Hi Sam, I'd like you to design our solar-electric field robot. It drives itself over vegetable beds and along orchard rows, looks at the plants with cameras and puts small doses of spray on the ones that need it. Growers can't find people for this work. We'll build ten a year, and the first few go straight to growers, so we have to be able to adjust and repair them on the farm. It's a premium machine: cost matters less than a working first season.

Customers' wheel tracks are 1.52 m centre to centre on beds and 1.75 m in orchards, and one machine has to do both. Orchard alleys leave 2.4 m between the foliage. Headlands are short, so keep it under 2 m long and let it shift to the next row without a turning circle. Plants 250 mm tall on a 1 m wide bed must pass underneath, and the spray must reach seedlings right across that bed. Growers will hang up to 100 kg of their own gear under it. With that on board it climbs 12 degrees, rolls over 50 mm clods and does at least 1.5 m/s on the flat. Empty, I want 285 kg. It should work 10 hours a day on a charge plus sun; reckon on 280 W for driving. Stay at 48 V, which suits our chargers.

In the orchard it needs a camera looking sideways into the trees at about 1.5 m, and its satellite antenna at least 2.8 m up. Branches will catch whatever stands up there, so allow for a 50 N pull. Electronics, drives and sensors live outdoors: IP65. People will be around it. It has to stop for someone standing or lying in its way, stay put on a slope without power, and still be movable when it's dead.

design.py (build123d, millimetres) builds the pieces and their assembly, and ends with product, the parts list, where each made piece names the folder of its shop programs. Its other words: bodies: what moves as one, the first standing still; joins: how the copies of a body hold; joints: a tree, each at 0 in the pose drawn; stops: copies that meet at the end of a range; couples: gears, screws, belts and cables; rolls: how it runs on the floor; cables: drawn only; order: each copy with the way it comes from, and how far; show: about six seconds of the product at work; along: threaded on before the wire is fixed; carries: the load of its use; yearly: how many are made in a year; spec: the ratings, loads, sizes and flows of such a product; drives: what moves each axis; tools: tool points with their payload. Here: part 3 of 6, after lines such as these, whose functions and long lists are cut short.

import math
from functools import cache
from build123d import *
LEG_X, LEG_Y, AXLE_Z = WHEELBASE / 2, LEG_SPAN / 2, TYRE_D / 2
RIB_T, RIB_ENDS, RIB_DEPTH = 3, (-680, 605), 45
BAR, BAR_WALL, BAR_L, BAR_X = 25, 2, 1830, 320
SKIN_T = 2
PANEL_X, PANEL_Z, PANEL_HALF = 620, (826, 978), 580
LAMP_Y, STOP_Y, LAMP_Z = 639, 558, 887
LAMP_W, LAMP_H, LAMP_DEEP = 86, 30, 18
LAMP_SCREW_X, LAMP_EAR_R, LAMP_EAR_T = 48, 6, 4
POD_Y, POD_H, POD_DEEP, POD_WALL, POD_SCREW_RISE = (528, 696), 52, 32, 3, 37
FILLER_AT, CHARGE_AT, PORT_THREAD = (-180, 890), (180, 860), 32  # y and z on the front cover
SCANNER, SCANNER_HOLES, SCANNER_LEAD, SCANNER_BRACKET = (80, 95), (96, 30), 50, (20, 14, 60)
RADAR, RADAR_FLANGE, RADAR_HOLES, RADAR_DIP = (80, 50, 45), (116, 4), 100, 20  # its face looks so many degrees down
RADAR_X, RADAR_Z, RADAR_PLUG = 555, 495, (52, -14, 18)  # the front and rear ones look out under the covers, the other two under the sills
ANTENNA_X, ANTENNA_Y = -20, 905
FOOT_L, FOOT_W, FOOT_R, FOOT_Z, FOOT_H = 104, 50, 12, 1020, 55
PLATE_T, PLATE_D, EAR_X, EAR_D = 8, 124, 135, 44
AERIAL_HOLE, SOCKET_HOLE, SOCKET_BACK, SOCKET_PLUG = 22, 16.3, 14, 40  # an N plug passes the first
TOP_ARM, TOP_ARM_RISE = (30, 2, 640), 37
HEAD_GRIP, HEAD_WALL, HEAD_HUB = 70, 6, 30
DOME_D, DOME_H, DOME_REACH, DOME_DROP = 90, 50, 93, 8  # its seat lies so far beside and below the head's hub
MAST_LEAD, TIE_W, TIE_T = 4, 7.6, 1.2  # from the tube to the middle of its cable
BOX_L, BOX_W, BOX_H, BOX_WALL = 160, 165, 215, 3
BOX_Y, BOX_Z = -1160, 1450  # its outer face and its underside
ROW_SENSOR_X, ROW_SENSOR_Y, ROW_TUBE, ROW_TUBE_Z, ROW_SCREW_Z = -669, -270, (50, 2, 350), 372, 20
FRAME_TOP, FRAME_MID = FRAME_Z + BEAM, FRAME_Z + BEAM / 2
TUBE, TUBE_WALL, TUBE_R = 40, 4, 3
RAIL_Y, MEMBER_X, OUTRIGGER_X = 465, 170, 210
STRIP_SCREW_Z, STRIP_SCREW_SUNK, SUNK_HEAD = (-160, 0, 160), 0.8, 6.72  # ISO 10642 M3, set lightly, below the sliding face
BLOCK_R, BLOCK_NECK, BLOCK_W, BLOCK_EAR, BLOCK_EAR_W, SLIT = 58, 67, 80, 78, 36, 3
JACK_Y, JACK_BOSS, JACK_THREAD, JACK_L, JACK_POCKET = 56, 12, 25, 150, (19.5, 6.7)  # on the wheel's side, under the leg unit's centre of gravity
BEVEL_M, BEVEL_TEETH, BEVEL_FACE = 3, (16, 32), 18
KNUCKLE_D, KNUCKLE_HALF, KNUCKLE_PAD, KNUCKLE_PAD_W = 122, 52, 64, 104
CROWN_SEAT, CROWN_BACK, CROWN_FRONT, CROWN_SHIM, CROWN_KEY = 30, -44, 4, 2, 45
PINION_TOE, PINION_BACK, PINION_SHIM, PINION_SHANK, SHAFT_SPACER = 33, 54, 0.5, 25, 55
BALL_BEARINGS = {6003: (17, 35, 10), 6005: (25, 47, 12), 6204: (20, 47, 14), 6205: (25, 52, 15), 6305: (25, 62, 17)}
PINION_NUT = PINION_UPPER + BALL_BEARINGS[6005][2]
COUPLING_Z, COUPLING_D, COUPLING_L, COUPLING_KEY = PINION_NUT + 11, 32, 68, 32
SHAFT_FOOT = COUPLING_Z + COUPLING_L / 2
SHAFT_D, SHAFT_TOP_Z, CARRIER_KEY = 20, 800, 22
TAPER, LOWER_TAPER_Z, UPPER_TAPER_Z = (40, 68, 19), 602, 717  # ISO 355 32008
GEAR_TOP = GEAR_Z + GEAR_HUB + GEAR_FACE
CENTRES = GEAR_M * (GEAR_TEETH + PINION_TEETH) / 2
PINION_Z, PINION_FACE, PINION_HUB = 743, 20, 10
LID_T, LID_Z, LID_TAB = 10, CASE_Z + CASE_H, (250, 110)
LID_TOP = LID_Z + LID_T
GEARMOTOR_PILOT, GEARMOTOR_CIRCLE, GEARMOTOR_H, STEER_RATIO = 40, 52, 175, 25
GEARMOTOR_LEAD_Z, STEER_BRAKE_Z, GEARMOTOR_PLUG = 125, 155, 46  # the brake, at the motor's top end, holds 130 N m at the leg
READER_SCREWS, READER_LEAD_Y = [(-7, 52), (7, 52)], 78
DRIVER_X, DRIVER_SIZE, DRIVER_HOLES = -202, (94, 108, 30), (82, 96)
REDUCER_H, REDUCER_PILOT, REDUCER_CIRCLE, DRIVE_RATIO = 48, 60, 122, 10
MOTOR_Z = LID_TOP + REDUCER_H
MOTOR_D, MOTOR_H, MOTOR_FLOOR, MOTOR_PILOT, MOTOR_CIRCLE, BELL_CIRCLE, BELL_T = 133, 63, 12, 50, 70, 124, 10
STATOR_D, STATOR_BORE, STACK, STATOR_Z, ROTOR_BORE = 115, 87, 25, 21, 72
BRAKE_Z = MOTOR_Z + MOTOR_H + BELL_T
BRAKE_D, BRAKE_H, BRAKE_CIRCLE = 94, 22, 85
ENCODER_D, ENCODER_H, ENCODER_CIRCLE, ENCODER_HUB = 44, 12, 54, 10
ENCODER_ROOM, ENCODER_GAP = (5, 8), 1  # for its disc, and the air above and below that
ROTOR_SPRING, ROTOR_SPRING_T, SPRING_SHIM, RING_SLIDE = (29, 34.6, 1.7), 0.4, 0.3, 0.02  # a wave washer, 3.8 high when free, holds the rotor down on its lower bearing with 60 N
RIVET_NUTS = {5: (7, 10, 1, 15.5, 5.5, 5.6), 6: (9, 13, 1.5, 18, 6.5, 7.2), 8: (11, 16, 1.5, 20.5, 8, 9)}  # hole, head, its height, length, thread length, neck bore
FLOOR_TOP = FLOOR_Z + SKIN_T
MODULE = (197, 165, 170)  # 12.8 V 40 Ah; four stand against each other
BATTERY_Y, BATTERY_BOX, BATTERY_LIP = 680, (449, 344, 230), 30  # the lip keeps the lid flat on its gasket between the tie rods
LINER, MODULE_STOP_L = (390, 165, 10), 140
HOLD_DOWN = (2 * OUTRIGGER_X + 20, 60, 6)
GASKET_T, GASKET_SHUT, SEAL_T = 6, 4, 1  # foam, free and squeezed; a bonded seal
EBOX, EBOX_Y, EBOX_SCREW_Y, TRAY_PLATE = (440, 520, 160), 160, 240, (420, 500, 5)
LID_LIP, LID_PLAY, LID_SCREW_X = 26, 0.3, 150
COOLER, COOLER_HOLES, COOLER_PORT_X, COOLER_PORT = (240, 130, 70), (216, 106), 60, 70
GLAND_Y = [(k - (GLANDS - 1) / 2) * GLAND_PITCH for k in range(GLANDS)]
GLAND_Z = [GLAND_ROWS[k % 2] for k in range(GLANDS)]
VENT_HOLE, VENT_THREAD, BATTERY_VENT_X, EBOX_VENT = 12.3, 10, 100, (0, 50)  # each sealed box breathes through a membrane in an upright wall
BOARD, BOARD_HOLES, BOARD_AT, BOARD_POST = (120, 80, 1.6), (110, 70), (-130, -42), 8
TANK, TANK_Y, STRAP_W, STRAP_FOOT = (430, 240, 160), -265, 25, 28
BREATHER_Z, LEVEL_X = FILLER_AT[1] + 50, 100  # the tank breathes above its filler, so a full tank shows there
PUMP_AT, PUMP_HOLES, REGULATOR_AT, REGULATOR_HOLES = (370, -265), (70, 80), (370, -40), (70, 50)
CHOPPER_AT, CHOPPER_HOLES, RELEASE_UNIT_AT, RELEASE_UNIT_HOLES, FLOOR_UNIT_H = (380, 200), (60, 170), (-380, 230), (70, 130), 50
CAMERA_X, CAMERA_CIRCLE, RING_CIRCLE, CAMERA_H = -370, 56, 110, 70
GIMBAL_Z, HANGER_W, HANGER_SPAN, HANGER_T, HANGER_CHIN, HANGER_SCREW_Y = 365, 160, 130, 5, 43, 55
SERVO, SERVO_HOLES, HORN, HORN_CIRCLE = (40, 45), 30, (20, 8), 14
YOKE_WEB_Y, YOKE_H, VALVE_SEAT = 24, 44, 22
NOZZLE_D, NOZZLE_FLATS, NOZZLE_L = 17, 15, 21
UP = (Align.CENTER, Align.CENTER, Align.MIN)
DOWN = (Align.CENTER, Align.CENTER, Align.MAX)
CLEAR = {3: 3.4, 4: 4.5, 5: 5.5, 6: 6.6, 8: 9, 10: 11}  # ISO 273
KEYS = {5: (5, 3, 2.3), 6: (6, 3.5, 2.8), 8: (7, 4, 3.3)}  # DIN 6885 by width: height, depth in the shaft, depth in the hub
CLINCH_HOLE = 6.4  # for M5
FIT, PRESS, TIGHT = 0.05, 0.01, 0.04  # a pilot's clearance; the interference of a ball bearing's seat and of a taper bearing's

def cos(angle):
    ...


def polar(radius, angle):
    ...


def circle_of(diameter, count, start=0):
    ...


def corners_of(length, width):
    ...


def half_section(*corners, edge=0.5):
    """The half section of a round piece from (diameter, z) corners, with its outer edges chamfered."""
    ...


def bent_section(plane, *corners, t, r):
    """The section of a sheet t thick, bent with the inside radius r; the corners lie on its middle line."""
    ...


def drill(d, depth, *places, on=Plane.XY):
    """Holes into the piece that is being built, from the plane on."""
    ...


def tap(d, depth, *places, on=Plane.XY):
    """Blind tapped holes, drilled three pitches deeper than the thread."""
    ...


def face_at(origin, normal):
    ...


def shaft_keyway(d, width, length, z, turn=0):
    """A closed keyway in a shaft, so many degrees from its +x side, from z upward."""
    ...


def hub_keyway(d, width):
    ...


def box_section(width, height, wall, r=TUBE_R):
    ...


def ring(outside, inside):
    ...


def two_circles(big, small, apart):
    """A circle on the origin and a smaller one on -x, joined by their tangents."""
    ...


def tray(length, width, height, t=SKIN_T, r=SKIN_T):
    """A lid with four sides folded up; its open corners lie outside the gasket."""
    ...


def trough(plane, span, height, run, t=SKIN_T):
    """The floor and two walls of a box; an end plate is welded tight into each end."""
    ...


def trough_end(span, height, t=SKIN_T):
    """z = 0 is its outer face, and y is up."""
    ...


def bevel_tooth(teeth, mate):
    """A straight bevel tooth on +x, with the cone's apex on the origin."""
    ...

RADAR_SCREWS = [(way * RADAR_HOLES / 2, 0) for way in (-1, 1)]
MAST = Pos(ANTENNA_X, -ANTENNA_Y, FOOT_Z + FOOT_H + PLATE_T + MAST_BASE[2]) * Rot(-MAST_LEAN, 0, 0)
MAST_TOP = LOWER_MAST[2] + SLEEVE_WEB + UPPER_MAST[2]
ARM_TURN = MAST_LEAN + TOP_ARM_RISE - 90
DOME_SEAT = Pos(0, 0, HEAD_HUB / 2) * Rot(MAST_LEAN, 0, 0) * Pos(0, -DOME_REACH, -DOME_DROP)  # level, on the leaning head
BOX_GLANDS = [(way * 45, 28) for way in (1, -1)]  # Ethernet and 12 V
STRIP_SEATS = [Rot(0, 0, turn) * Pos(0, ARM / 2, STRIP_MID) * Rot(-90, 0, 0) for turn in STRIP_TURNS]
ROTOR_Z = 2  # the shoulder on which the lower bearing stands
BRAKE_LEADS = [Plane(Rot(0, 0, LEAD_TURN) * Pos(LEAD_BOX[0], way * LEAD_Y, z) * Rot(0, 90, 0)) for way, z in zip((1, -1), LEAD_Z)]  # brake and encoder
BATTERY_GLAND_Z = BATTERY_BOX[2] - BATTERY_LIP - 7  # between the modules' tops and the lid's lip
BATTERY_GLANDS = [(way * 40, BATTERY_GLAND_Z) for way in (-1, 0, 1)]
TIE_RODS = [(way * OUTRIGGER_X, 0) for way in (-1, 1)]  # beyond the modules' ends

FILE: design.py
def gasket(length, width, band):
    """A foam frame, drawn free; the box's rim sinks a third into it."""
    with BuildPart() as foam:
        with BuildSketch():
            Rectangle(length, width)
            Rectangle(length - 2 * band, width - 2 * band, mode=Mode.SUBTRACT)
        extrude(amount=-GASKET_T)
    return foam.part


@cache
def make_battery_gasket():
    return gasket(BATTERY_BOX[0] + 2, BATTERY_BOX[1] + 2, 8)


@cache
def make_battery_liner():
    """Foam that keeps the inner row clear of the glands. Nothing squeezes the modules sideways; the hold-down clamps them."""
    with BuildPart() as liner:
        Box(*LINER)
    return liner.part


@cache
def make_module_stop():
    """Ends a row of modules, beside the tie rod."""
    with BuildPart() as stop:
        extrude(box_section(BAR, BAR, BAR_WALL, 2), amount=MODULE_STOP_L / 2, both=True)
    return stop.part


BMS, BMS_HOLES = (130, 56, 16), (118, 44)


@cache
def make_hold_down():
    with BuildPart() as plate:
        with BuildSketch():
            RectangleRounded(*HOLD_DOWN[:2], 6)
        extrude(amount=HOLD_DOWN[2])
        top = Plane.XY.offset(HOLD_DOWN[2])
        drill(CLEAR[8], HOLD_DOWN[2], *TIE_RODS, on=top)
        drill(4, HOLD_DOWN[2], (-BMS_HOLES[0] / 2, 0), (BMS_HOLES[0] / 2, 0), on=top)
    return plate.part


EBOX_SCREWS = corners_of(2 * MEMBER_X, 2 * EBOX_SCREW_Y)
# Bought units on the mounting plate: place, size, and the columns and rows of sockets on top
UNITS = {
    "Contactor": ((150, 188), (70, 64, 48), (2, 2)),
    "Fuse block": ((0, 188), (170, 84, 32), (6, 3)),
    "Solar charger": ((-155, 186), (100, 90, 36), (1, 3)),
    "Converter 24": ((-145, 102), (116, 70, 25), (2, 1)),
    "Converter 12": ((-10, 102), (116, 70, 25), (2, 1)),
    "Safety relay": ((135, 102), (130, 60, 45), (7, 3)),
    "Charge contactor": ((-155, 34), (90, 50, 45), (3, 2)),
    "Branch fuses": ((15, 34), (210, 50, 30), (6, 2)),
    "Satellite receiver": ((10, -42), (100, 76, 30), (2, 2)),
    "Radio": ((140, -42), (116, 86, 28), (3, 2)),
    "Vision computer": ((-105, -160), (190, 140, 48), (3, 2)),
    "Navigation computer": ((108, -160), (170, 130, 42), (4, 3)),
}
# The valve board's sockets
BOARD_PLUGS = {"supply": (-38, 30), "enable": (-12, 30), "bus": (14, 30), "servos": (40, 30), "pump": (-42, -28), "valve": (-21, -28), "ring light": (0, -28), "left lamp": (21, -28), "right lamp": (42, -28)}
UNIT_SCREWS = [(x + way * (size[0] / 2 - 6), y + way * (size[1] / 2 - 8)) for (x, y), size, _ in UNITS.values() for way in (-1, 1)]
BOARD_SCREWS = [(BOARD_AT[0] + x, BOARD_AT[1] + y) for x, y in corners_of(*BOARD_HOLES)]
EBOX_LID_SCREWS = [(way * LID_SCREW_X, EBOX[2] - 11) for way in (-1, 1)]


@cache
def make_electronics_box():
    with BuildPart() as box:
        add(trough(Plane.XZ, EBOX[0], EBOX[2], EBOX[1]))
        drill(CLEAR[6], SKIN_T, *EBOX_SCREWS, on=Plane.XY.offset(SKIN_T))
        rear = Plane.YZ.offset(EBOX[0] / 2)
        drill(16.3, EBOX[0], *zip(GLAND_Y, GLAND_Z), on=rear)
        drill(VENT_HOLE, SKIN_T, EBOX_VENT, on=rear)
    return box.part


@cache
def make_electronics_box_end():
    with BuildPart() as end:
        add(trough_end(EBOX[0], EBOX[2]))
        drill(CLINCH_HOLE, SKIN_T, *EBOX_LID_SCREWS)
    return end.part


@cache
def make_electronics_lid():
    """Drawn upside down; it closes on a foam gasket."""
    length, width = (side + 2 * (SKIN_T + LID_PLAY) for side in EBOX[:2])
    with BuildPart() as lid:
        add(tray(length, width, LID_LIP))
        drill(CLEAR[5], width, *[(x, EBOX[2] - z + SKIN_T + GASKET_SHUT) for x, z in EBOX_LID_SCREWS], on=Plane.XZ.offset(width / 2))
        drill(CLEAR[5], SKIN_T, *corners_of(*COOLER_HOLES), on=Plane.XY.offset(SKIN_T))
        drill(COOLER_PORT, SKIN_T, (-COOLER_PORT_X, 0), (COOLER_PORT_X, 0), on=Plane.XY.offset(SKIN_T))
    return lid.part


@cache
def make_lid_gasket():
    return gasket(*EBOX[:2], 12)


@cache
def make_mounting_plate():
    with BuildPart() as plate:
        with BuildSketch():
            RectangleRounded(*TRAY_PLATE[:2], 6)
        extrude(amount=TRAY_PLATE[2])
        top = Plane.XY.offset(TRAY_PLATE[2])
        drill(CLEAR[6], TRAY_PLATE[2], *EBOX_SCREWS, on=top)
        drill(4, TRAY_PLATE[2], *UNIT_SCREWS, on=top)
        drill(3, TRAY_PLATE[2], *BOARD_SCREWS, on=top)
    return plate.part


@cache
def make_valve_board():
    with BuildPart() as board:
        with BuildSketch():
            RectangleRounded(*BOARD[:2], 3)
            with Locations(*corners_of(*BOARD_HOLES)):
                Circle(1.6, mode=Mode.SUBTRACT)
        extrude(amount=BOARD[2])
    return board.part


# ---- Applicator

@cache
def make_tank_strap():
    half, high, t = TANK[1] / 2 + SKIN_T / 2, TANK[2] + SKIN_T / 2, SKIN_T
    right = [(half, high), (half, t / 2), (TANK[1] / 2 + STRAP_FOOT, t / 2)]
    with BuildPart() as strap:
        extrude(bent_section(Plane.YZ, *[(-y, z) for y, z in right[::-1]], *right, t=t, r=t), amount=STRAP_W / 2, both=True)
        drill(CLEAR[6], t, *[(0, way * (TANK[1] / 2 + STRAP_FOOT - 10)) for way in (-1, 1)], on=Plane.XY.offset(t))
    return strap.part


HANGER_H = FRAME_TOP - TUBE - GIMBAL_Z
YOKE_X = HANGER_SPAN / 2 - HORN[1]


def cheek(way, top, hole):
    """One side of the applicator's hanger, with a flange at the height top; the origin is where the pan and tilt axes cross."""
    x, half = way * (HANGER_SPAN - HANGER_T) / 2, HANGER_W / 2
    with BuildPart() as plate:
        extrude(bent_section(Plane.XZ, (x, -HANGER_CHIN - 5), (x, top - HANGER_T / 2), (-way * TUBE / 2, top - HANGER_T / 2), t=HANGER_T, r=HANGER_T + 1), amount=half, both=True)
        with BuildSketch(Plane.YZ):
            with BuildLine():
                ThreePointArc((-half, 0), (0, -HANGER_CHIN), (half, 0))
                Polyline((half, 0), (half, -2 * HANGER_CHIN), (-half, -2 * HANGER_CHIN), (-half, 0))
            make_face()
        extrude(amount=HANGER_SPAN, both=True, mode=Mode.SUBTRACT)
        drill(hole, HANGER_T, (0, -HANGER_SCREW_Y), (0, HANGER_SCREW_Y), on=Plane.XY.offset(top))
    return plate.part


@cache
def make_front_cheek():
    face = Plane.YZ.offset(HANGER_T - HANGER_SPAN / 2)
    with BuildPart() as plate:
        add(cheek(-1, HANGER_H, RIVET_NUTS[6][1] + 1))  # it lies flat on the cross member, round the rivet nuts' heads
        drill(HORN[0] + 3, HANGER_T, on=face)
        drill(CLEAR[3], HANGER_T, *corners_of(SERVO_HOLES, SERVO_HOLES), on=face)
        drill(100, HANGER_T, (0, HANGER_H / 2), on=face)  # lets the leads in
    return plate.part


@cache
def make_rear_cheek():
    with BuildPart() as plate:
        add(cheek(1, HANGER_H - HANGER_T, CLEAR[6]))
        drill(8, HANGER_T, on=Plane.YZ.offset(HANGER_SPAN / 2))
    return plate.part


@cache
def make_pan_yoke():
    x, y = YOKE_X - SKIN_T / 2, YOKE_WEB_Y - SKIN_T / 2
    with BuildPart() as yoke:
        extrude(bent_section(Plane.XY, (-x, -14), (-x, y), (x, y), (x, -14), t=SKIN_T, r=SKIN_T), amount=YOKE_H / 2, both=True)
        drill(CLEAR[3], SKIN_T, *circle_of(HORN_CIRCLE, 4, 45), on=Plane.YZ.offset(SKIN_T - YOKE_X))
        drill(5.1, SKIN_T, on=Plane.YZ.offset(YOKE_X))
        web = Plane.XZ.offset(SKIN_T - YOKE_WEB_Y)
        drill(HORN[0] + 3, SKIN_T, on=web)
        drill(CLEAR[3], SKIN_T, *corners_of(SERVO_HOLES, SERVO_HOLES), on=web)
    return yoke.part


@cache
def make_valve_holder():
    y, z = YOKE_WEB_Y - HORN[1] - SKIN_T / 2, -VALVE_SEAT - SKIN_T / 2
    with BuildPart() as holder:
        extrude(bent_section(Plane.YZ, (y, 12), (y, z), (-11, z), t=SKIN_T, r=SKIN_T), amount=12, both=True)
        drill(CLEAR[3], SKIN_T, *circle_of(HORN_CIRCLE, 4, 45), on=Plane.XZ.offset(SKIN_T / 2 - y))
        drill(8.4, SKIN_T, on=Plane.XY.offset(-VALVE_SEAT))
    return holder.part


@cache
def make_nozzle():
    """Screws on to the valve's M8 nose; z runs toward the orifice."""
    with BuildPart() as nozzle:
        revolve(half_section((0, 0), (NOZZLE_D, 0), (NOZZLE_D, 13), (6, NOZZLE_L), (0, NOZZLE_L)), Axis.Z)
        tap(8, 9, on=face_at((0, 0, 0), (0, 0, -1)))
        drill(2.5, 18, on=face_at((0, 0, 0), (0, 0, -1)))
        drill(0.6, 4, on=Plane.XY.offset(NOZZLE_L))
        with GridLocations(NOZZLE_FLATS + 3, 0, 2, 1):
            Box(3, NOZZLE_D, NOZZLE_L, align=UP, mode=Mode.SUBTRACT)  # spanner flats
    return nozzle.part


# ---- Standard parts

def round_part(*corners, edge=0):
    with BuildPart() as part:
        revolve(half_section(*corners, edge=edge), Axis.Z)
    return part.part


def hexagon(across, height, z=0, mode=Mode.ADD):
    with BuildSketch(Plane.XY.offset(z)) as section:
        RegularPolygon(across / 2, 6, major_radius=False)
    extrude(section.sketch, amount=height, mode=mode)


@cache
def screw(kind, d, length):
    """ISO 4762 cap screw, ISO 7380 button screw or ISO 4017 bolt, with its head on z = 0."""
    shank = [(0, -length), (d - 1, -length), (d, 0.5 - length), (d, 0)]
    with BuildPart() as part:
        if kind == "ISO4762":
            head, key = {3: (5.5, 2.5), 4: (7, 3), 5: (8.5, 4), 6: (10, 5), 8: (13, 6), 10: (16, 8)}[d]
            revolve(half_section(*shank, (head, 0), (head, 0.9 * d), (head - 0.2 * d, d), (0, d), edge=0), Axis.Z)
            hexagon(key, d, 0.45 * d, Mode.SUBTRACT)
        elif kind == "ISO7380":
            head, high, key = {3: (5.7, 1.65, 2), 4: (7.6, 2.2, 2.5), 5: (9.5, 2.75, 3), 6: (10.5, 3.3, 4)}[d]
            revolve(half_section(*shank, (head, 0), (head, 0.15 * high), (0.82 * head, 0.62 * high), (0.5 * head, high), (0, high), edge=0), Axis.Z)
            hexagon(key, high, 0.35 * high, Mode.SUBTRACT)
        else:
            revolve(half_section(*shank, (0, 0), edge=0), Axis.Z)
            hexagon(*{10: (16, 6.4), 12: (18, 7.5)}[d])
    return part.part


@cache
def make_strip_screw():  # ISO 10642 M3 x 10, with the top of its head on z = 0
    with BuildPart() as part:
        revolve(half_section((0, -10), (2, -10), (3, -9.5), (3, (3 - SUNK_HEAD) / 2), (SUNK_HEAD, 0), (0, 0), edge=0), Axis.Z)
        hexagon(2, -1.1, mode=Mode.SUBTRACT)
    return part.part


@cache
def nut(d, across, height, collar=0, flange=0):
    with BuildPart() as part:
        hexagon(across, height)
        if collar:
            Cylinder(0.46 * across, collar, align=UP)
        if flange:
            Cylinder(flange / 2, 1.5, align=UP)
        drill(d, 40, on=Plane.XY.offset(30))
    return part.part


@cache
def lock_nut(d):  # ISO 7040
    return nut(d, *{5: (8, 4.7, 6.2), 6: (10, 5.2, 7), 8: (13, 6.8, 9.2), 16: (24, 14.8, 19.6)}[d])


@cache
def washer(bore, outside, t):
    return round_part((bore, 0), (outside, 0), (outside, t), (bore, t))


@cache
def make_rotor_spring():
    """Three waves, drawn at their working height."""
    bore, outside, high = ROTOR_SPRING
    wave = (high - ROTOR_SPRING_T) / 2
    rims = [Edge.make_spline([(*polar(d / 2, turn), wave + wave * cos(3 * turn)) for turn in range(0, 360, 10)], periodic=True) for d in (bore, outside)]
    with BuildPart() as spring:
        extrude(Face.make_surface_from_curves(*rims), amount=ROTOR_SPRING_T, dir=(0, 0, 1))
    return spring.part


@cache
def pin(d, length):
    return round_part((0, 0), (d, 0), (d, length), (0, length), edge=0.5)


@cache
def make_set_screw():
    with BuildPart() as part:
        revolve(half_section((0, -6), (3.8, -6), (5, -5.4), (5, 0), (0, 0), edge=0), Axis.Z)
        hexagon(2.5, -2.3, mode=Mode.SUBTRACT)
    return part.part


TIE_ROD = 305


@cache
def make_tie_rod():
    return round_part((0, -TIE_ROD), (8, -TIE_ROD), (8, 0), (0, 0), edge=0.6)


@cache
def make_clinch_nut():
    return round_part((5, -0.9), (CLINCH_HOLE, -0.9), (CLINCH_HOLE, 0), (8.7, 0), (8.7, 2), (5, 2))


@cache
def rivet_nut(d):  # the fold that setting raises behind the wall isn't drawn
    hole, head, high, length, threaded, neck = RIVET_NUTS[d]
    end = high - length
    return round_part((d, end), (hole - 0.8, end), (hole, end + 0.4), (hole, 0), (head, 0), (head, high), (neck, high), (neck, end + threaded), (d, end + threaded))


@cache
def insert(d, length):
    return round_part((d, -length), (d + 1, -length), (d + 1, 0), (d, 0))


@cache
def key(width, length):  # DIN 6885 A
    with BuildPart() as part:
        with BuildSketch():
            SlotOverall(length, width)
        extrude(amount=KEYS[width][0])
        chamfer(part.faces().sort_by(Axis.Z)[0].edges() + part.faces().sort_by(Axis.Z)[-1].edges(), 0.2 if width < 6 else 0.3)
    return part.part


def ball_track(number, play=0):  # the row of balls is drawn as a rib on the inner ring
    bore, outside, width = BALL_BEARINGS[number]
    d, low, high = round(bore + 0.32 * (outside - bore), 1) + 2 * play, 0.3 * width - play, 0.7 * width + play
    return d, [(d, low), (d + 3, low), (d + 3, high), (d, high)]


@cache
def inner_ring(number):
    (bore, _, width), (d, balls) = BALL_BEARINGS[number], ball_track(number)
    return round_part((bore, 0), (d, 0), *balls, (d, width), (bore, width))


@cache
def outer_ring(number):
    (_, outside, width), (inside, groove) = BALL_BEARINGS[number], ball_track(number, 0.05)
    return round_part((inside, 0.3), (outside - 5, 0.3), (outside - 5, 0), (outside, 0), (outside, width), (outside - 5, width), (outside - 5, width - 0.3), (inside, width - 0.3), *groove[::-1])


@cache
def make_taper_cup():
    return round_part((56.5, 0), (TAPER[1] - 2, 0), (TAPER[1], 1), (TAPER[1], 14.5), (63.6, 14.5))


@cache
def make_taper_cone():
    """The inner ring with its cage of rollers."""
    return round_part((TAPER[0], 0), (46, 0), (46, 2), (56.9, 2), (63.8, 16), (54, 16), (54, TAPER[2]), (TAPER[0] + 2, TAPER[2]), (TAPER[0], TAPER[2] - 1))


@cache
def shaft_seal(d, outside, width):
    """The air side is on z = 0."""
    return round_part((d + 0.4 * width, 0), (outside - 1, 0), (outside, 0.7), (outside, width), (outside - 4.5, width), (outside - 4.5, 2), (d + 0.6 * width, 2), (d + 0.7 * width, 0.9 * width),
                      (d + 0.45 * width, 0.95 * width), (d, 0.72 * width), (d + 0.4 * width, 2), (d, 0.7), (d, 0.3))


@cache
def bearing_nut(d, face, outside, height):
    """A slotted nut of the KMK kind: a set screw presses a threaded insert on to the shaft's thread."""
    with BuildPart() as part:
        revolve(half_section((d, 0), (face, 0), (outside, 2), (outside, height), (d, height), edge=0), Axis.Z)
        with PolarLocations(outside / 2, 4):
            Box(4, 5, 2 * height, mode=Mode.SUBTRACT)
        with BuildSketch(face_at((*polar(outside / 2, 45), height / 2 + 1), (*polar(1, 45), 0))):
            RegularPolygon(1.25, 6, major_radius=False)
        extrude(amount=-3, mode=Mode.SUBTRACT)
    return part.part


@cache
def make_oil_plug():  # DIN 906 M10 x 1
    with BuildPart() as plug:
        revolve(half_section((0, -8), (10, -8), (10, 0), (0, 0)), Axis.Z)
        hexagon(5, -4, mode=Mode.SUBTRACT)
    return plug.part


@cache
def make_grease_nipple():  # DIN 71412 A M6
    with BuildPart() as nipple:
        revolve(half_section((0, -5.5), (6, -5.5), (6, 3), (4.5, 5), (6.5, 7), (6.5, 8), (4, 10), (0, 10), edge=0), Axis.Z)
        hexagon(7, 3)
    return nipple.part


@cache
def make_gland():
    """M16 x 1.5, with its sealing insert closed on the cable."""
    with BuildPart() as gland:
        revolve(half_section((10, -8), (16, -8), (16, 0), (15.2, 0), (15.2, 5.5), (21.2, 5.5), (21.2, 20), (15.2, 25), (10, 25), edge=0), Axis.Z)
        hexagon(19, 3.5)
        drill(10, 4, on=Plane.XY.offset(3.5))
    return gland.part


@cache
def make_small_gland():
    """M12 x 1.5."""
    with BuildPart() as gland:
        revolve(half_section((6.5, -8), (12, -8), (12, 5.5), (16.7, 5.5), (16.7, 16), (12, 22), (6.5, 22), edge=0), Axis.Z)
        hexagon(15, 3.5)
        drill(6.5, 4, on=Plane.XY.offset(3.5))
    return gland.part


@cache
def make_vent():
    """M12 x 1.5; a membrane between its bore and the ports in its cap passes air and no water."""
    with BuildPart() as vent:
        revolve(half_section((0, -VENT_THREAD), (12, -VENT_THREAD), (12, 0), (16, 0), (16, 7), (0, 7), edge=0), Axis.Z)
        hexagon(17, 3)
        drill(7, VENT_THREAD + 3, on=Plane.XY.offset(3))
        drill(2, 20, (0, 5), on=Plane.XZ.offset(10))
    return vent.part


@cache
def make_bulkhead_socket(d=16):
    """On a panel thread of that size, with its keyed plug on it."""
    return round_part((0, -SOCKET_BACK), (d, -SOCKET_BACK), (d, 0), (d + 4, 0), (d + 4, 3), (d - 2, 3), (d - 2, 8), (d + 2, 8), (d + 2, 20), (d - 1, 22), (d - 1, SOCKET_PLUG - 6), (9, SOCKET_PLUG), (0, SOCKET_PLUG))


@cache
def grommet(hole, bore, t):
    return round_part((bore, -t - 3), (hole - 1, -t - 3), (hole + 1, -t), (hole, -t), (hole, 0), (hole + 4, 0), (hole + 4, 1.2), (hole + 2.4, 2), (bore, 2))


@cache
def make_standoff():
    with BuildPart() as post:
        hexagon(5.5, BOARD_POST)
        Cylinder(1.5, 4, align=DOWN)
        drill(3, 6, on=Plane.XY.offset(BOARD_POST))
    return post.part


@cache
def make_arm_plug():
    d, wall, _ = TOP_ARM
    return round_part((d - 2 * wall - 4, -13), (d - 2 * wall, -13), (d - 2 * wall + 0.08, -10), (d - 2 * wall + 0.08, 0), (d, 0), (d - 2, 4), (0, 4), (0, 1), (d - 2 * wall - 4, 1))


@cache
def make_pivot_bush():  # sold oversize for its 8 mm hole; the screw's head keeps its flange in place
    return round_part((6.05, -HANGER_T), (8.1, -HANGER_T), (8.1, 0), (12, 0), (12, 1), (6.05, 1))


@cache
def make_pivot_screw():  # ISO 7379, 6 x 10
    with BuildPart() as part:
        revolve(half_section((0, -19.5), (5, -19.5), (5, -10), (6, -10), (6, 0), (10, 0), (10, 4.5), (0, 4.5), edge=0.3), Axis.Z)
        hexagon(3, 3, 2, Mode.SUBTRACT)
    return part.part


# ---- Bought drive parts

# At the wheel's 160 N m the teeth carry 4.0 kN: 290 MPa at the root, 1,070 on the flank, 5.4 kN on the 6305 (11.6 static), and 135 MPa at most on a key of pinion, shaft or crown wheel.
@cache
def make_bevel_pinion():
    """Cut in one piece with its shank."""
    (small, large), back, journal = BEVEL_TEETH, PINION_BACK - PINION_SHIM, PINION_SHANK + PRESS
    with BuildPart() as pinion:
        revolve(half_section((0, PINION_TOE), (27.4, PINION_TOE), (41.3, 49.7), (36, 51.6), (36, back), (journal, back), (journal, PINION_NUT - 2), (PINION_SHANK, PINION_NUT - 1), (PINION_SHANK, COUPLING_Z),
                             (SHAFT_D, COUPLING_Z), (SHAFT_D, SHAFT_FOOT), (0, SHAFT_FOOT)), Axis.Z)
        with PolarLocations(0, small, 180 / small):
            add(bevel_tooth(small, large))
        shaft_keyway(SHAFT_D, 6, COUPLING_KEY, COUPLING_Z + 0.5)
    return pinion.part


@cache
def make_crown_wheel():
    small, large = BEVEL_TEETH
    with BuildPart() as crown:
        revolve(half_section((CROWN_SEAT, -CROWN_FRONT), (46, -CROWN_FRONT), (46, 18.2), (61.6, 18.2), (92.6, 27.4), (86.4, 33.6), (46, 33.6), (46, -CROWN_BACK), (CROWN_SEAT, -CROWN_BACK), edge=0), Axis.Z)
        with PolarLocations(0, large):
            add(bevel_tooth(large, small))
        hub_keyway(CROWN_SEAT, 8)
    return crown.part


@cache
def make_reducer_ring():
    with BuildPart() as housing:
        revolve(half_section((33, -4), (REDUCER_PILOT - FIT, -4), (REDUCER_PILOT - FIT, 0), (134, 0), (134, 8), (110, 8), (110, REDUCER_H), (MOTOR_PILOT, REDUCER_H), (MOTOR_PILOT, REDUCER_H - 3.5), (25, REDUCER_H - 3.5),
                             (25, 32), (100, 32), (100, 10), (33, 10)), Axis.Z)
        drill(CLEAR[6], 8, *circle_of(REDUCER_CIRCLE, 4, 45), on=Plane.XY.offset(8))
        drill(5, 12, *circle_of(MOTOR_CIRCLE, 4, 45), on=Plane.XY.offset(REDUCER_H))
    return housing.part


@cache
def make_reducer_carrier():
    with BuildPart() as carrier:
        revolve(half_section((SHAFT_D, -8), (32.8, -8), (32.8, 10.1), (84, 10.1), (84, 18), (0, 18), (0, 16), (SHAFT_D, 16)), Axis.Z)
        with BuildSketch(Plane.XY.offset(-8)):
            Rectangle(SHAFT_D + 2 * KEYS[6][2], 6)
        extrude(amount=24, mode=Mode.SUBTRACT)
        with Locations(*[(x, y, 18) for x, y in circle_of(55.4, 3)]):
            Cylinder(22, 11, align=UP)  # the planets
    return carrier.part


@cache
def make_reducer_sun():
    with BuildPart() as sun:
        revolve(half_section((0, 18.1), (11, 18.1), (11, 29.1), (24.8, 29.1), (24.8, REDUCER_H - 2), (14, REDUCER_H - 2), (14, 29.8), (0, 29.8), edge=0), Axis.Z)
        with BuildSketch(Plane.XY.offset(31)):
            Rectangle(7 + KEYS[5][2], 5, align=(Align.MIN, Align.CENTER))
        extrude(amount=20, mode=Mode.SUBTRACT)
    return sun.part


@cache
def make_stator():
    with BuildPart() as stack:
        extrude(ring(STATOR_D, STATOR_BORE), amount=STACK)
        with PolarLocations(STATOR_BORE / 2, 24):
            Box(2.4, 1.2, STACK, align=UP, mode=Mode.SUBTRACT)
    return stack.part


@cache
def make_windings():
    outside, inside = STATOR_D - 5.6, STATOR_BORE + 2.6
    with BuildPart() as windings:
        for z, way in ((0, -1), (STACK, 1)):
            revolve(half_section((inside, z), (outside, z), (outside, z + way * 4.5), (outside - 4, z + way * 6.5), (inside + 4, z + way * 6.5), (inside, z + way * 4.5), edge=0), Axis.Z)
    return windings.part

@cache
def make_magnet_ring():
    outside = STATOR_BORE - 1.2
    with BuildPart() as rotor:
        extrude(ring(outside, ROTOR_BORE), amount=STACK + 4)
        with PolarLocations(outside / 2, 28):
            Box(7, 0.5, STACK + 4, align=UP, mode=Mode.SUBTRACT)
    return rotor.part


@cache
def make_brake_body():
    with BuildPart() as brake:
        revolve(half_section((26, 0), (BRAKE_D, 0), (BRAKE_D, BRAKE_H), (26, BRAKE_H), (26, 7), (76, 7), (76, 3), (26, 3)), Axis.Z)
        top = Plane.XY.offset(BRAKE_H)
        drill(CLEAR[4], BRAKE_H, *circle_of(BRAKE_CIRCLE, 3), on=top)
        drill(3, 7, *circle_of(ENCODER_CIRCLE, 2, 90), on=top)
    return brake.part


@cache
def make_brake_disc():
    with BuildPart() as disc:
        revolve(half_section((14, 3.05), (74, 3.05), (74, 6.95), (25, 6.95), (25, 17), (14, 17), edge=0), Axis.Z)
        hub_keyway(14, 5)
    return disc.part


@cache
def make_encoder_body():
    low, high = ENCODER_ROOM
    with BuildPart() as encoder:
        revolve(half_section((16, 0), (ENCODER_D, 0), (ENCODER_D, ENCODER_H), (16, ENCODER_H), (16, high), (34, high), (34, low), (16, low)), Axis.Z)
        with BuildSketch():
            SlotCenterToCenter(ENCODER_CIRCLE, 9, rotation=90)
            Circle(8, mode=Mode.SUBTRACT)
        extrude(amount=2)
        drill(CLEAR[3], 2, *circle_of(ENCODER_CIRCLE, 2, 90), on=Plane.XY.offset(2))
    return encoder.part


@cache
def make_encoder_disc():
    low, high = ENCODER_ROOM[0] + ENCODER_GAP, ENCODER_ROOM[1] - ENCODER_GAP
    return round_part((8, 0), (15.4, 0), (15.4, low), (32, low), (32, high), (15.4, high), (15.4, ENCODER_HUB), (8, ENCODER_HUB))


@cache
def make_gearmotor_case():
    with BuildPart() as case:
        revolve(half_section((0, -4), (GEARMOTOR_PILOT - FIT, -4), (GEARMOTOR_PILOT - FIT, 0), (60, 0), (60, 56), (0, 56)), Axis.Z)
        with BuildSketch(Plane.XY.offset(56)):
            RectangleRounded(60, 60, 8)
        extrude(amount=GEARMOTOR_H - 56)
        chamfer(case.edges().group_by(Axis.Z)[-1], 2)
        revolve(half_section((0, -4), (17.2, -4), (17.2, 18), (48, 18), (48, 48), (10.2, 48), (10.2, 70), (34, 70), (34, 126), (10.2, 126), (10.2, GEARMOTOR_H - 7), (0, GEARMOTOR_H - 7), edge=0), Axis.Z, mode=Mode.SUBTRACT)
        drill(5, 12, *circle_of(GEARMOTOR_CIRCLE, 4, 45), on=face_at((0, 0, 0), (0, 0, -1)))
        with Locations(face_at((-GEARMOTOR_PLUG, 0, GEARMOTOR_LEAD_Z), (-1, 0, 0)), face_at((0, GEARMOTOR_PLUG, STEER_BRAKE_Z), (0, 1, 0))):
            Cylinder(8, 16, align=DOWN)  # sockets and plugs of motor and brake
    return case.part


@cache
def make_gearmotor_output():
    end, collar = PINION_Z - LID_TOP, PINION_Z + PINION_FACE + PINION_HUB - LID_TOP
    with BuildPart() as shaft:
        revolve(half_section((0, end), (14, end), (14, collar), (17, collar), (17, 18.1), (47, 18.1), (47, 47.9), (10.2, 47.9), (10.2, 34), (0, 34)), Axis.Z)
        shaft_keyway(14, 5, 20, end + 2)
    return shaft.part


@cache
def make_gearmotor_rotor():
    return round_part((0, 34.1), (10, 34.1), (10, 70.1), (33, 70.1), (33, 125.9), (10, 125.9), (10, GEARMOTOR_H - 8), (0, GEARMOTOR_H - 8))


@cache
def make_angle_reader():
    """Hangs under the lid, over the magnetic ring; its lead leaves through a gland in the lid."""
    with BuildPart() as reader:
        with BuildSketch():
            with Locations((0, 57.5)):
                RectangleRounded(24, 53, 3)
        extrude(amount=GEAR_TOP + 2.4 - LID_Z)
        with Locations((0, 65, -8)):
            Box(24, 42, 5, align=DOWN, mode=Mode.SUBTRACT)
        drill(CLEAR[3], 8, *READER_SCREWS)
    return reader.part


UNIT_FLANGE, PLUG_H = 4, 8


def flanged_unit(size, holes, sockets, fins=0):
    """A sealed unit on a base plate, with its sockets and their plugs on top."""
    length, width, height = size
    with BuildPart() as unit:
        with BuildSketch():
            RectangleRounded(length, width, 3)
            with Locations(*holes):
                Circle(CLEAR[4] / 2, mode=Mode.SUBTRACT)
        extrude(amount=UNIT_FLANGE)
        with BuildSketch():
            RectangleRounded(length - 24, width, 4)
        extrude(amount=height)
        if fins:
            with Locations((0, 0, height)):
                with GridLocations(12, 0, fins, 1):
                    Box(6, width, 8, align=DOWN, mode=Mode.SUBTRACT)
        with Locations(*[(x, y, height + PLUG_H) for x, y in sockets]):
            Cylinder(6, PLUG_H + 9, align=DOWN)
    return unit.part


DRIVER_SOCKETS = {"power": (-22, 0), "data": (-22, 36), "encoder": (-22, -36), "motor": (0, 42), "stop": (0, -42), "angle": (18, 22), "steering": (18, -22)}


@cache
def make_motor_driver():
    return flanged_unit(DRIVER_SIZE, corners_of(*DRIVER_HOLES), DRIVER_SOCKETS.values())


def sockets_of(name):
    _, (length, width, _), (columns, rows) = UNITS[name]
    return [tuple(place.position)[:2] for place in GridLocations((length - 30) / columns, (width - 6) / rows, columns, rows).local_locations]


@cache
def unit(name):
    size = UNITS[name][1]
    return flanged_unit(size, [(way * (size[0] / 2 - 6), way * (size[1] / 2 - 8)) for way in (-1, 1)], sockets_of(name), 11 if "computer" in name else 0)


# ---- Bought equipment

TERMINAL = (75, 55, 6)


@cache
def make_battery_module():
    with BuildPart() as module:
        Box(*MODULE, align=UP)
        fillet(module.edges().filter_by(Axis.Z), 6)
        chamfer(module.edges().group_by(Axis.Z)[0], 2.5)
        with Locations(*[(way * TERMINAL[0], TERMINAL[1], MODULE[2]) for way in (-1, 1)]):
            Cylinder(8, TERMINAL[2], align=UP)
        with BuildSketch(Plane.XZ):  # carrying strap
            with Locations((0, MODULE[2])):
                RectangleRounded(90, 36, 12)
                RectangleRounded(86, 32, 10, mode=Mode.SUBTRACT)
        extrude(amount=10, both=True)
    return module.part


@cache
def make_battery_monitor():
    with BuildPart() as monitor:
        Box(*BMS[:2], 3, align=UP)
        Box(BMS[0] - 24, *BMS[1:], align=UP)
        drill(CLEAR[4], 3, (-BMS_HOLES[0] / 2, 0), (BMS_HOLES[0] / 2, 0), on=Plane.XY.offset(3))
    return monitor.part


TANK_OUTLET_Z, TANK_INLET, PORT_H, PORT_D, LEVEL_BOSS = 22, (FILLER_AT[0] - TANK_Y, 128), 45, 13, 12


@cache
def make_tank():
    length, width, height = TANK
    with BuildPart() as tank:
        Box(length, width + 2 * SKIN_T, height + SKIN_T, align=UP)
        fillet(tank.edges(), 16)
        for way in (-1, 1):  # grooves for the straps
            with BuildSketch(Plane.YZ.offset(way * MEMBER_X)):
                Rectangle(2 * width, 3 * height)
                RectangleRounded(width, 2 * height, 14, mode=Mode.SUBTRACT)
            extrude(amount=STRAP_W / 2 + 0.2, both=True, mode=Mode.SUBTRACT)
        with Locations((0, 0, height)):
            Cylinder(48, 26, align=UP)  # sealed cap
            Cylinder(6, BREATHER_Z - FLOOR_TOP - height, align=UP)  # breather
            with Locations((LEVEL_X, 0)):
                Cylinder(18, LEVEL_BOSS, align=UP)
        outlet, inlet = face_at((length / 2 + 42, 0, TANK_OUTLET_Z), (1, 0, 0)), face_at((-length / 2 - 30, *TANK_INLET), (-1, 0, 0))
        with Locations(outlet):
            Cylinder(PORT_D / 2, 20, align=DOWN)
            with Locations((0, 0, -16)):
                Cylinder(18, 34, align=DOWN)  # strainer
        with Locations(inlet):
            Cylinder(11, 32, align=DOWN)
        with BuildPart(mode=Mode.SUBTRACT) as room:
            with Locations((0, 0, 3)):
                Box(length - 6, width - 4, height - 5, align=UP)
            fillet(room.edges(), 13)
        drill(6, 50, on=outlet)
        drill(16, 40, on=inlet)
        drill(8, BREATHER_Z - FLOOR_TOP - height + 3, on=Plane.XY.offset(BREATHER_Z - FLOOR_TOP))
        drill(20, LEVEL_BOSS + 3, (LEVEL_X, 0), on=Plane.XY.offset(height + LEVEL_BOSS))
    return tank.part


@cache
def make_level_sensor():
    foot = 8 - TANK[2] - LEVEL_BOSS
    return round_part((0, foot), (10, foot), (10, -12), (20, -12), (20, 0), (30, 0), (30, 14), (12, 14), (12, 24), (0, 24))


PORT_BACK = 45


def panel_port(back):
    """A capped fitting in the front cover, with its thread and its tail or terminals behind."""
    return round_part((0, -PORT_BACK), (back, -PORT_BACK), (back, -14), (PORT_THREAD, -14), (PORT_THREAD, 0), (46, 0), (46, 3), (40, 3), (40, 9), (36, 11), (0, 11))


@cache
def make_filler():
    return panel_port(22)


@cache
def make_charge_socket():
    return panel_port(28)


def footed(holes):
    with BuildSketch() as foot:
        RectangleRounded(holes[0] + 16, holes[1] + 16, 8)
        with Locations(*corners_of(*holes)):
            Circle(CLEAR[5] / 2, mode=Mode.SUBTRACT)
    extrude(foot.sketch, amount=5)


@cache
def make_pump():
    with BuildPart() as pump:
        footed(PUMP_HOLES)
        Box(30, 70, 25, align=UP)
        with Locations(Location((0, 0, PORT_H), (90, 0, 0))):
            Cylinder(27, 120)
        with Locations((0, 75, PORT_H)):
            Box(66, 40, 66)
            Cylinder(PORT_D / 2, 96, rotation=(0, 90, 0))
            Cylinder(3, 96, rotation=(0, 90, 0), mode=Mode.SUBTRACT)
    return pump.part


@cache
def make_regulator():
    with BuildPart() as regulator:
        footed(REGULATOR_HOLES)
        revolve(half_section((0, 0), (50, 0), (50, 55), (64, 62), (64, 115), (40, 132), (14, 132), (14, 145), (0, 145), edge=0), Axis.Z)  # with its accumulator
        with Locations((0, 0, PORT_H)):
            Cylinder(PORT_D / 2, 84, rotation=(0, 90, 0))
            Cylinder(3, 84, rotation=(0, 90, 0), mode=Mode.SUBTRACT)
    return regulator.part


RELEASE_SOCKETS = [(x, y) for x in (-16, 16) for y in (-44, -22, 0, 22, 44)]  # wheel brakes outermost, then steering brakes; key switch and safety relay in the middle


@cache
def make_release_unit():
    with BuildPart() as release:
        footed(RELEASE_UNIT_HOLES)
        Box(RELEASE_UNIT_HOLES[0] + 10, RELEASE_UNIT_HOLES[1] - 16, FLOOR_UNIT_H, align=UP)
        with Locations(*[(x, y, FLOOR_UNIT_H) for x, y in RELEASE_SOCKETS]):
            Cylinder(6, PLUG_H, align=UP)
    return release.part


@cache
def make_chopper():
    with BuildPart() as chopper:
        footed(CHOPPER_HOLES)
        Box(CHOPPER_HOLES[0] + 10, CHOPPER_HOLES[1] - 16, FLOOR_UNIT_H, align=UP)
        with Locations((0, -15, FLOOR_UNIT_H)):
            with GridLocations(12, 0, 5, 1):
                Box(7, CHOPPER_HOLES[1] - 46, 25, align=DOWN, mode=Mode.SUBTRACT)
        with Locations((0, CHOPPER_HOLES[1] / 2 - 22, FLOOR_UNIT_H)):
            Cylinder(6, PLUG_H, align=UP)
    return chopper.part


@cache
def make_cooler():
    """One fan draws the box's air through the core and another the outside air; the two never mix."""
    length, width, height = COOLER
    with BuildPart() as cooler:
        with BuildSketch():
            RectangleRounded(length, width, 6)
        extrude(amount=height)
        drill(COOLER_PORT, 20, (-COOLER_PORT_X, 0), (COOLER_PORT_X, 0), on=Plane.XY.offset(20))
        drill(90, 12, (-COOLER_PORT_X, 0), on=Plane.XY.offset(height))
        with Locations((COOLER_PORT_X, 0, height)):
            with GridLocations(10, 0, 9, 1):
                Box(6, 90, 12, align=DOWN, mode=Mode.SUBTRACT)
        drill(5, 10, *corners_of(*COOLER_HOLES), on=Plane.XY.offset(10))
    return cooler.part


@cache
def make_scanner():
    """z runs forward from the front cover, and y up from the middle of its screws."""
    width, height = SCANNER
    with BuildPart() as scanner:
        footed(SCANNER_HOLES)
        with Locations((0, -25)):
            Box(width, height, 25, align=(Align.CENTER, Align.MIN, Align.MIN))
            with Locations(Location((0, 0, width / 2), (-90, 0, 0))):
                Cylinder(width / 2 - 2, height - 45, align=UP)
                with Locations((0, 0, height - 45)):
                    Cone(width / 2 - 12, width / 2 - 5, 44, align=UP)  # its window
        with Locations((0, SCANNER_LEAD)):
            Cylinder(6, 20, align=DOWN)  # plug
    return scanner.part


@cache
def make_radar():
    """z runs out from its seat, and y up; the chain's cable comes in at one end and goes on from the other."""
    (width, height, depth), (length, t), (plug_x, plug_y, plug_z) = RADAR, RADAR_FLANGE, RADAR_PLUG
    with BuildPart() as radar:
        with BuildSketch():
            RectangleRounded(length, height, 8)
        extrude(amount=t)
        with BuildSketch(Plane.YZ):
            Polygon((-height / 2, 0), (height / 2, 0), (height / 2, depth), (-height / 2, depth - height * math.tan(math.radians(RADAR_DIP))), align=None)
        extrude(amount=width / 2, both=True)
        with Locations((0, plug_y, plug_z)):
            Cylinder(6, 2 * plug_x, rotation=(0, 90, 0))
        drill(CLEAR[5], t, *RADAR_SCREWS, on=Plane.XY.offset(t))
    return radar.part


@cache
def make_servo_case():
    with BuildPart() as case:
        with BuildSketch():
            RectangleRounded(SERVO[0], SERVO[0], 4)
        extrude(amount=-SERVO[1])
        drill(14.2, 14)
        drill(3, 8, *corners_of(SERVO_HOLES, SERVO_HOLES))
    return case.part


@cache
def make_servo_horn():
    with BuildPart() as horn:
        revolve(half_section((0, -13.9), (14, -13.9), (14, 0.1), (HORN[0], 0.1), (HORN[0], HORN[1]), (0, HORN[1])), Axis.Z)
        drill(3, 6, *circle_of(HORN_CIRCLE, 4, 45), on=Plane.XY.offset(HORN[1]))
    return horn.part


VALVE_H, VALVE_NOSE = 52, 12


@cache
def make_valve():
    return round_part((2.5, -VALVE_NOSE), (8, -VALVE_NOSE), (8, 0), (19, 0), (19, VALVE_H - 12), (10, VALVE_H - 12), (10, VALVE_H), (2.5, VALVE_H), edge=0.5)


@cache
def make_crop_camera():
    with BuildPart() as camera:
        Box(55, 55, CAMERA_H, align=UP)
        fillet(camera.edges().filter_by(Axis.Z), 4)
        Cylinder(17, 40, align=DOWN)
        drill(4, 10, *circle_of(CAMERA_CIRCLE, 4, 45), on=face_at((0, 0, 0), (0, 0, -1)))
    return camera.part


@cache
def make_ring_light():
    with BuildPart() as light:
        revolve(half_section((80, -20), (140, -20), (140, 0), (80, 0), edge=1), Axis.Z)
        drill(4, 10, *circle_of(RING_CIRCLE, 4, 45))
    return light.part


ROW_SPIGOT = ROW_TUBE[0] - 2 * ROW_TUBE[1] - 0.4


@cache
def make_row_sensor():
    with BuildPart() as sensor:
        revolve(half_section((0, -40), (ROW_TUBE[0] - 8, -40), (ROW_TUBE[0] + 4, -26), (ROW_TUBE[0] + 4, 0), (ROW_SPIGOT, 0), (ROW_SPIGOT, 40), (0, 40), edge=0), Axis.Z)
        drill(4, 10, (0, ROW_SCREW_Z), on=Plane.YZ.offset(ROW_SPIGOT / 2))
    return sensor.part


@cache
def make_lamp():
    with BuildPart() as lamp:
        with BuildSketch():
            RectangleRounded(LAMP_W, LAMP_H, 12)
        extrude(amount=LAMP_DEEP)
        fillet(lamp.edges().group_by(Axis.Z)[-1], 5)
        with Locations(*[(x, 0, LAMP_DEEP - 5) for x in (-25, 0, 25)]):
            Sphere(8)
        with BuildSketch():
            with PolarLocations(-LAMP_SCREW_X / 2, 2):
                add(two_circles(LAMP_H / 2 - 0.5, LAMP_EAR_R, LAMP_SCREW_X / 2))
        extrude(amount=LAMP_EAR_T, dir=(0, 0, 1))
        drill(CLEAR[3], LAMP_EAR_T, (-LAMP_SCREW_X, 0), (LAMP_SCREW_X, 0), on=Plane.XY.offset(LAMP_EAR_T))
    return lamp.part


@cache
def make_stop_button():
    return round_part((0, -47), (21, -47), (21, -13), (22, -13), (22, 0), (29.5, 0), (29.5, 11), (20, 11), (20, 20), (40, 22), (40, 32), (34, 37), (20, 39), (0, 39))


@cache
def make_isolator():
    with BuildPart() as switch:
        revolve(half_section((0, -40), (21, -40), (21, -13), (22, -13), (22, 0), (44, 0), (44, 5), (26, 8), (26, 16), (0, 16), edge=0), Axis.Z)
        with Locations((0, -12, 12)):
            Box(10, 56, 16, align=UP)
    return switch.part


@cache
def make_release_switch():
    with BuildPart() as switch:
        revolve(half_section((0, -40), (21, -40), (21, -13), (22, -13), (22, 0), (29.5, 0), (29.5, 12), (0, 12), edge=0), Axis.Z)
        with Locations((0, 0, 12)):
            Box(3, 22, 24, align=UP)  # key
    return switch.part


@cache
def rod_aerial(d, height):
    return round_part((0, -PLATE_T - 10), (16, -PLATE_T - 10), (16, 0), (24, 0), (24, 14), (d, 18), (d, height - d / 4), (d / 2, height), (0, height))


@cache
def make_satellite_antenna():
    rim = DOME_H / 3
    with BuildPart() as antenna:
        with BuildSketch(Plane.XZ):
            with BuildLine():
                Polyline((0, DOME_H), (0, 0), (DOME_D / 2 - 10, 0), (DOME_D / 2, rim - 4), (DOME_D / 2, rim))
                EllipticalCenterArc((0, rim), DOME_D / 2, DOME_H - rim, start_angle=0, arc_size=90)
            make_face()
        revolve(axis=Axis.Z)
        Cylinder(4, 10, align=DOWN)
    return antenna.part


@cache
def cable_tie(d):
    """Drawn tight round a tube of that diameter and its cable, which lies on -x."""
    with BuildPart() as tie:
        with BuildSketch():
            add(two_circles(d / 2 + TIE_T, 2.5 + TIE_T, d / 2 + MAST_LEAD))
            with Locations((d / 2, 0)):
                Rectangle(7, 9, align=(Align.MIN, Align.CENTER))
            add(two_circles(d / 2, 2.5, d / 2 + MAST_LEAD), mode=Mode.SUBTRACT)
        extrude(amount=TIE_W / 2, both=True)
    return tie.part


def box_unit(width, rise, depth, nose):
    """Stands behind the sensor box's face, on two screws; its nose looks through the face."""
    with BuildPart() as part:
        Box(width, 2 * rise + 12, depth, align=DOWN)
        extrude(nose, amount=RIB_T + 2)
        drill(4, 9, (0, -rise), (0, rise))
    return part.part


@cache
def make_tree_camera():
    return box_unit(46, 36, 90, Circle(21.5))


@cache
def make_range_finder():
    return box_unit(26, 36, 60, RectangleRounded(21, 51, 4))


@cache
def make_flash():
    return box_unit(48, 42, 45, SlotOverall(69, 43, rotation=90))


# ---- Where every copy stands

HERE, FLIP = Location(), Rot(180, 0, 0)
SIDES = (-1, 1)
CORNERS = [(a, b) for a in SIDES for b in SIDES]
CORNER_NAMES = ["front left", "front right", "rear left", "rear right"]
LEGS = [Pos(a * LEG_X, b * LEG_Y) * Rot(0, 0, 90 + 90 * b) for a, b in CORNERS]  # the wheel is on -y
CASES = [Pos(a * LEG_X, b * LEG_Y) * Rot(0, 0, 90 - 90 * a) for a, b in CORNERS]  # the steering motor is on -x


def frame(origin, z, x=None):
    return Plane(origin=origin, x_dir=x, z_dir=z).location


def each(frames, *places):
    return [base * place for base in frames for place in places]


def at(z, points=((0, 0),), turn=HERE):
    return [Pos(x, y, z) * turn for x, y in points]


def keyed(d, width, length, z):
    return frame((d / 2 - KEYS[width][1], 0, z + length / 2), (1, 0, 0), (0, 0, 1))


def across(y, z, half):
    """A bolt's head and its nut on either side of the mast's middle plane."""
    return frame((ANTENNA_X + half, y, z), (1, 0, 0)), frame((ANTENNA_X - half, y, z), (-1, 0, 0))


AXLES = each(LEGS, Pos(0, 0, AXLE_Z) * Rot(90, 0, 0))
SHAFTS = each(LEGS, Pos(0, 0, AXLE_Z))
FEET = each(LEGS, Pos(0, 0, AXLE_Z + KNUCKLE_PAD))
COUPLINGS = each(SHAFTS, Pos(0, 0, COUPLING_Z))
BLOCKS = each(LEGS, Pos(0, 0, FRAME_MID))
ARMS = [frame((a * LEG_X, b * (LEG_Y - BLOCK_NECK), FRAME_MID), (0, -b, 0), (a, 0, 0)) for a, b in CORNERS]
SHIMS = each(ARMS, *STRIP_SEATS)
JACKS = each(LEGS, Pos(0, -JACK_Y))
CAPS = each(AXLES, Pos(0, 0, -KNUCKLE_HALF) * FLIP)
ROTORS = each(CASES, Pos(0, 0, MOTOR_Z + ROTOR_Z))
MOTORS = each(CASES, Pos(0, 0, MOTOR_Z))
BRAKES = each(CASES, Pos(0, 0, BRAKE_Z))
BRAKE_GLANDS = each(BRAKES, *[lead.location for lead in BRAKE_LEADS])
LIDS = each(CASES, Pos(0, 0, LID_TOP))
GEARMOTORS = each(LIDS, Pos(-CENTRES, 0) * Rot(0, 0, 90))
PINIONS = each(CASES, Pos(-CENTRES, 0, PINION_Z) * Rot(0, 0, 180))
PODS = [frame((PANEL_X + SKIN_T, b * STOP_Y, LAMP_Z), (1, 0, 0), (0, b, 0)) for b in SIDES]
LAMP_SEATS = each(PODS, *at(POD_DEEP, [(LAMP_Y - STOP_Y + way * LAMP_SCREW_X, 0) for way in SIDES]))
BRACKETS = [Pos(ANTENNA_X, b * ANTENNA_Y, FOOT_Z + FOOT_H) for b in SIDES]
EARS = each(BRACKETS, Pos(-EAR_X, 0, PLATE_T), Pos(EAR_X, 0, PLATE_T))
HEAD = MAST * Pos(0, 0, MAST_TOP)
ARM_FOOT = HEAD * Pos(0, 0, HEAD_HUB / 2) * Rot(ARM_TURN, 0, 0) * Pos(0, 0, HEAD_HUB)
DOME = HEAD * DOME_SEAT
BOX = Pos(ANTENNA_X, BOX_Y, BOX_Z)
BOX_FACE = BOX * Plane.XZ.location
BOX_INLETS = [BOX * frame((x, BOX_W, z), (0, 1, 0)) for x, z in BOX_GLANDS]
ROW_FOOT = Pos(ROW_SENSOR_X, ROW_SENSOR_Y, ROW_TUBE_Z) * Rot(0, 0, 90)
PACKS = [Pos(0, b * BATTERY_Y, FRAME_TOP) * Rot(0, 0, 90 - 90 * b) for b in SIDES]  # the glands are on -y
PACK_TOP = SKIN_T + MODULE[2] + HOLD_DOWN[2]
PACK_LID = BATTERY_BOX[2] + GASKET_SHUT  # the lid's underside
MODULE_MID = SKIN_T + MODULE[2] / 2
PACK_GLANDS = each(PACKS, *[frame((x, -BATTERY_BOX[1] / 2, z), (0, -1, 0)) for x, z in BATTERY_GLANDS])
PACK_VENTS = each(PACKS, frame((BATTERY_VENT_X, -BATTERY_BOX[1] / 2, BATTERY_GLAND_Z), (0, -1, 0)))
CABINET = Pos(0, EBOX_Y, FLOOR_TOP)
PLATE = CABINET * Pos(0, 0, SKIN_T + TRAY_PLATE[2])
CABINET_GLANDS = [CABINET * frame((a * EBOX[0] / 2, y, z), (a, 0, 0), (0, 0, 1)) for a in SIDES for y, z in zip(GLAND_Y, GLAND_Z)]
CABINET_VENT = CABINET * frame((EBOX[0] / 2, *EBOX_VENT), (1, 0, 0))
CABINET_SCREWS = [CABINET * frame((x, b * EBOX[1] / 2, z), (0, b, 0)) for b in SIDES for x, z in EBOX_LID_SCREWS]
CABINET_TOP = CABINET * Pos(0, 0, EBOX[2] + GASKET_SHUT + SKIN_T)
GIMBAL = Pos(-MEMBER_X, 0, GIMBAL_Z)
PAN = GIMBAL * frame((-HANGER_SPAN / 2, 0, 0), (1, 0, 0), (0, 1, 0))
TILT = GIMBAL * frame((0, YOKE_WEB_Y, 0), (0, -1, 0), (1, 0, 0))
PIVOT = GIMBAL * frame((YOKE_X, 0, 0), (1, 0, 0))
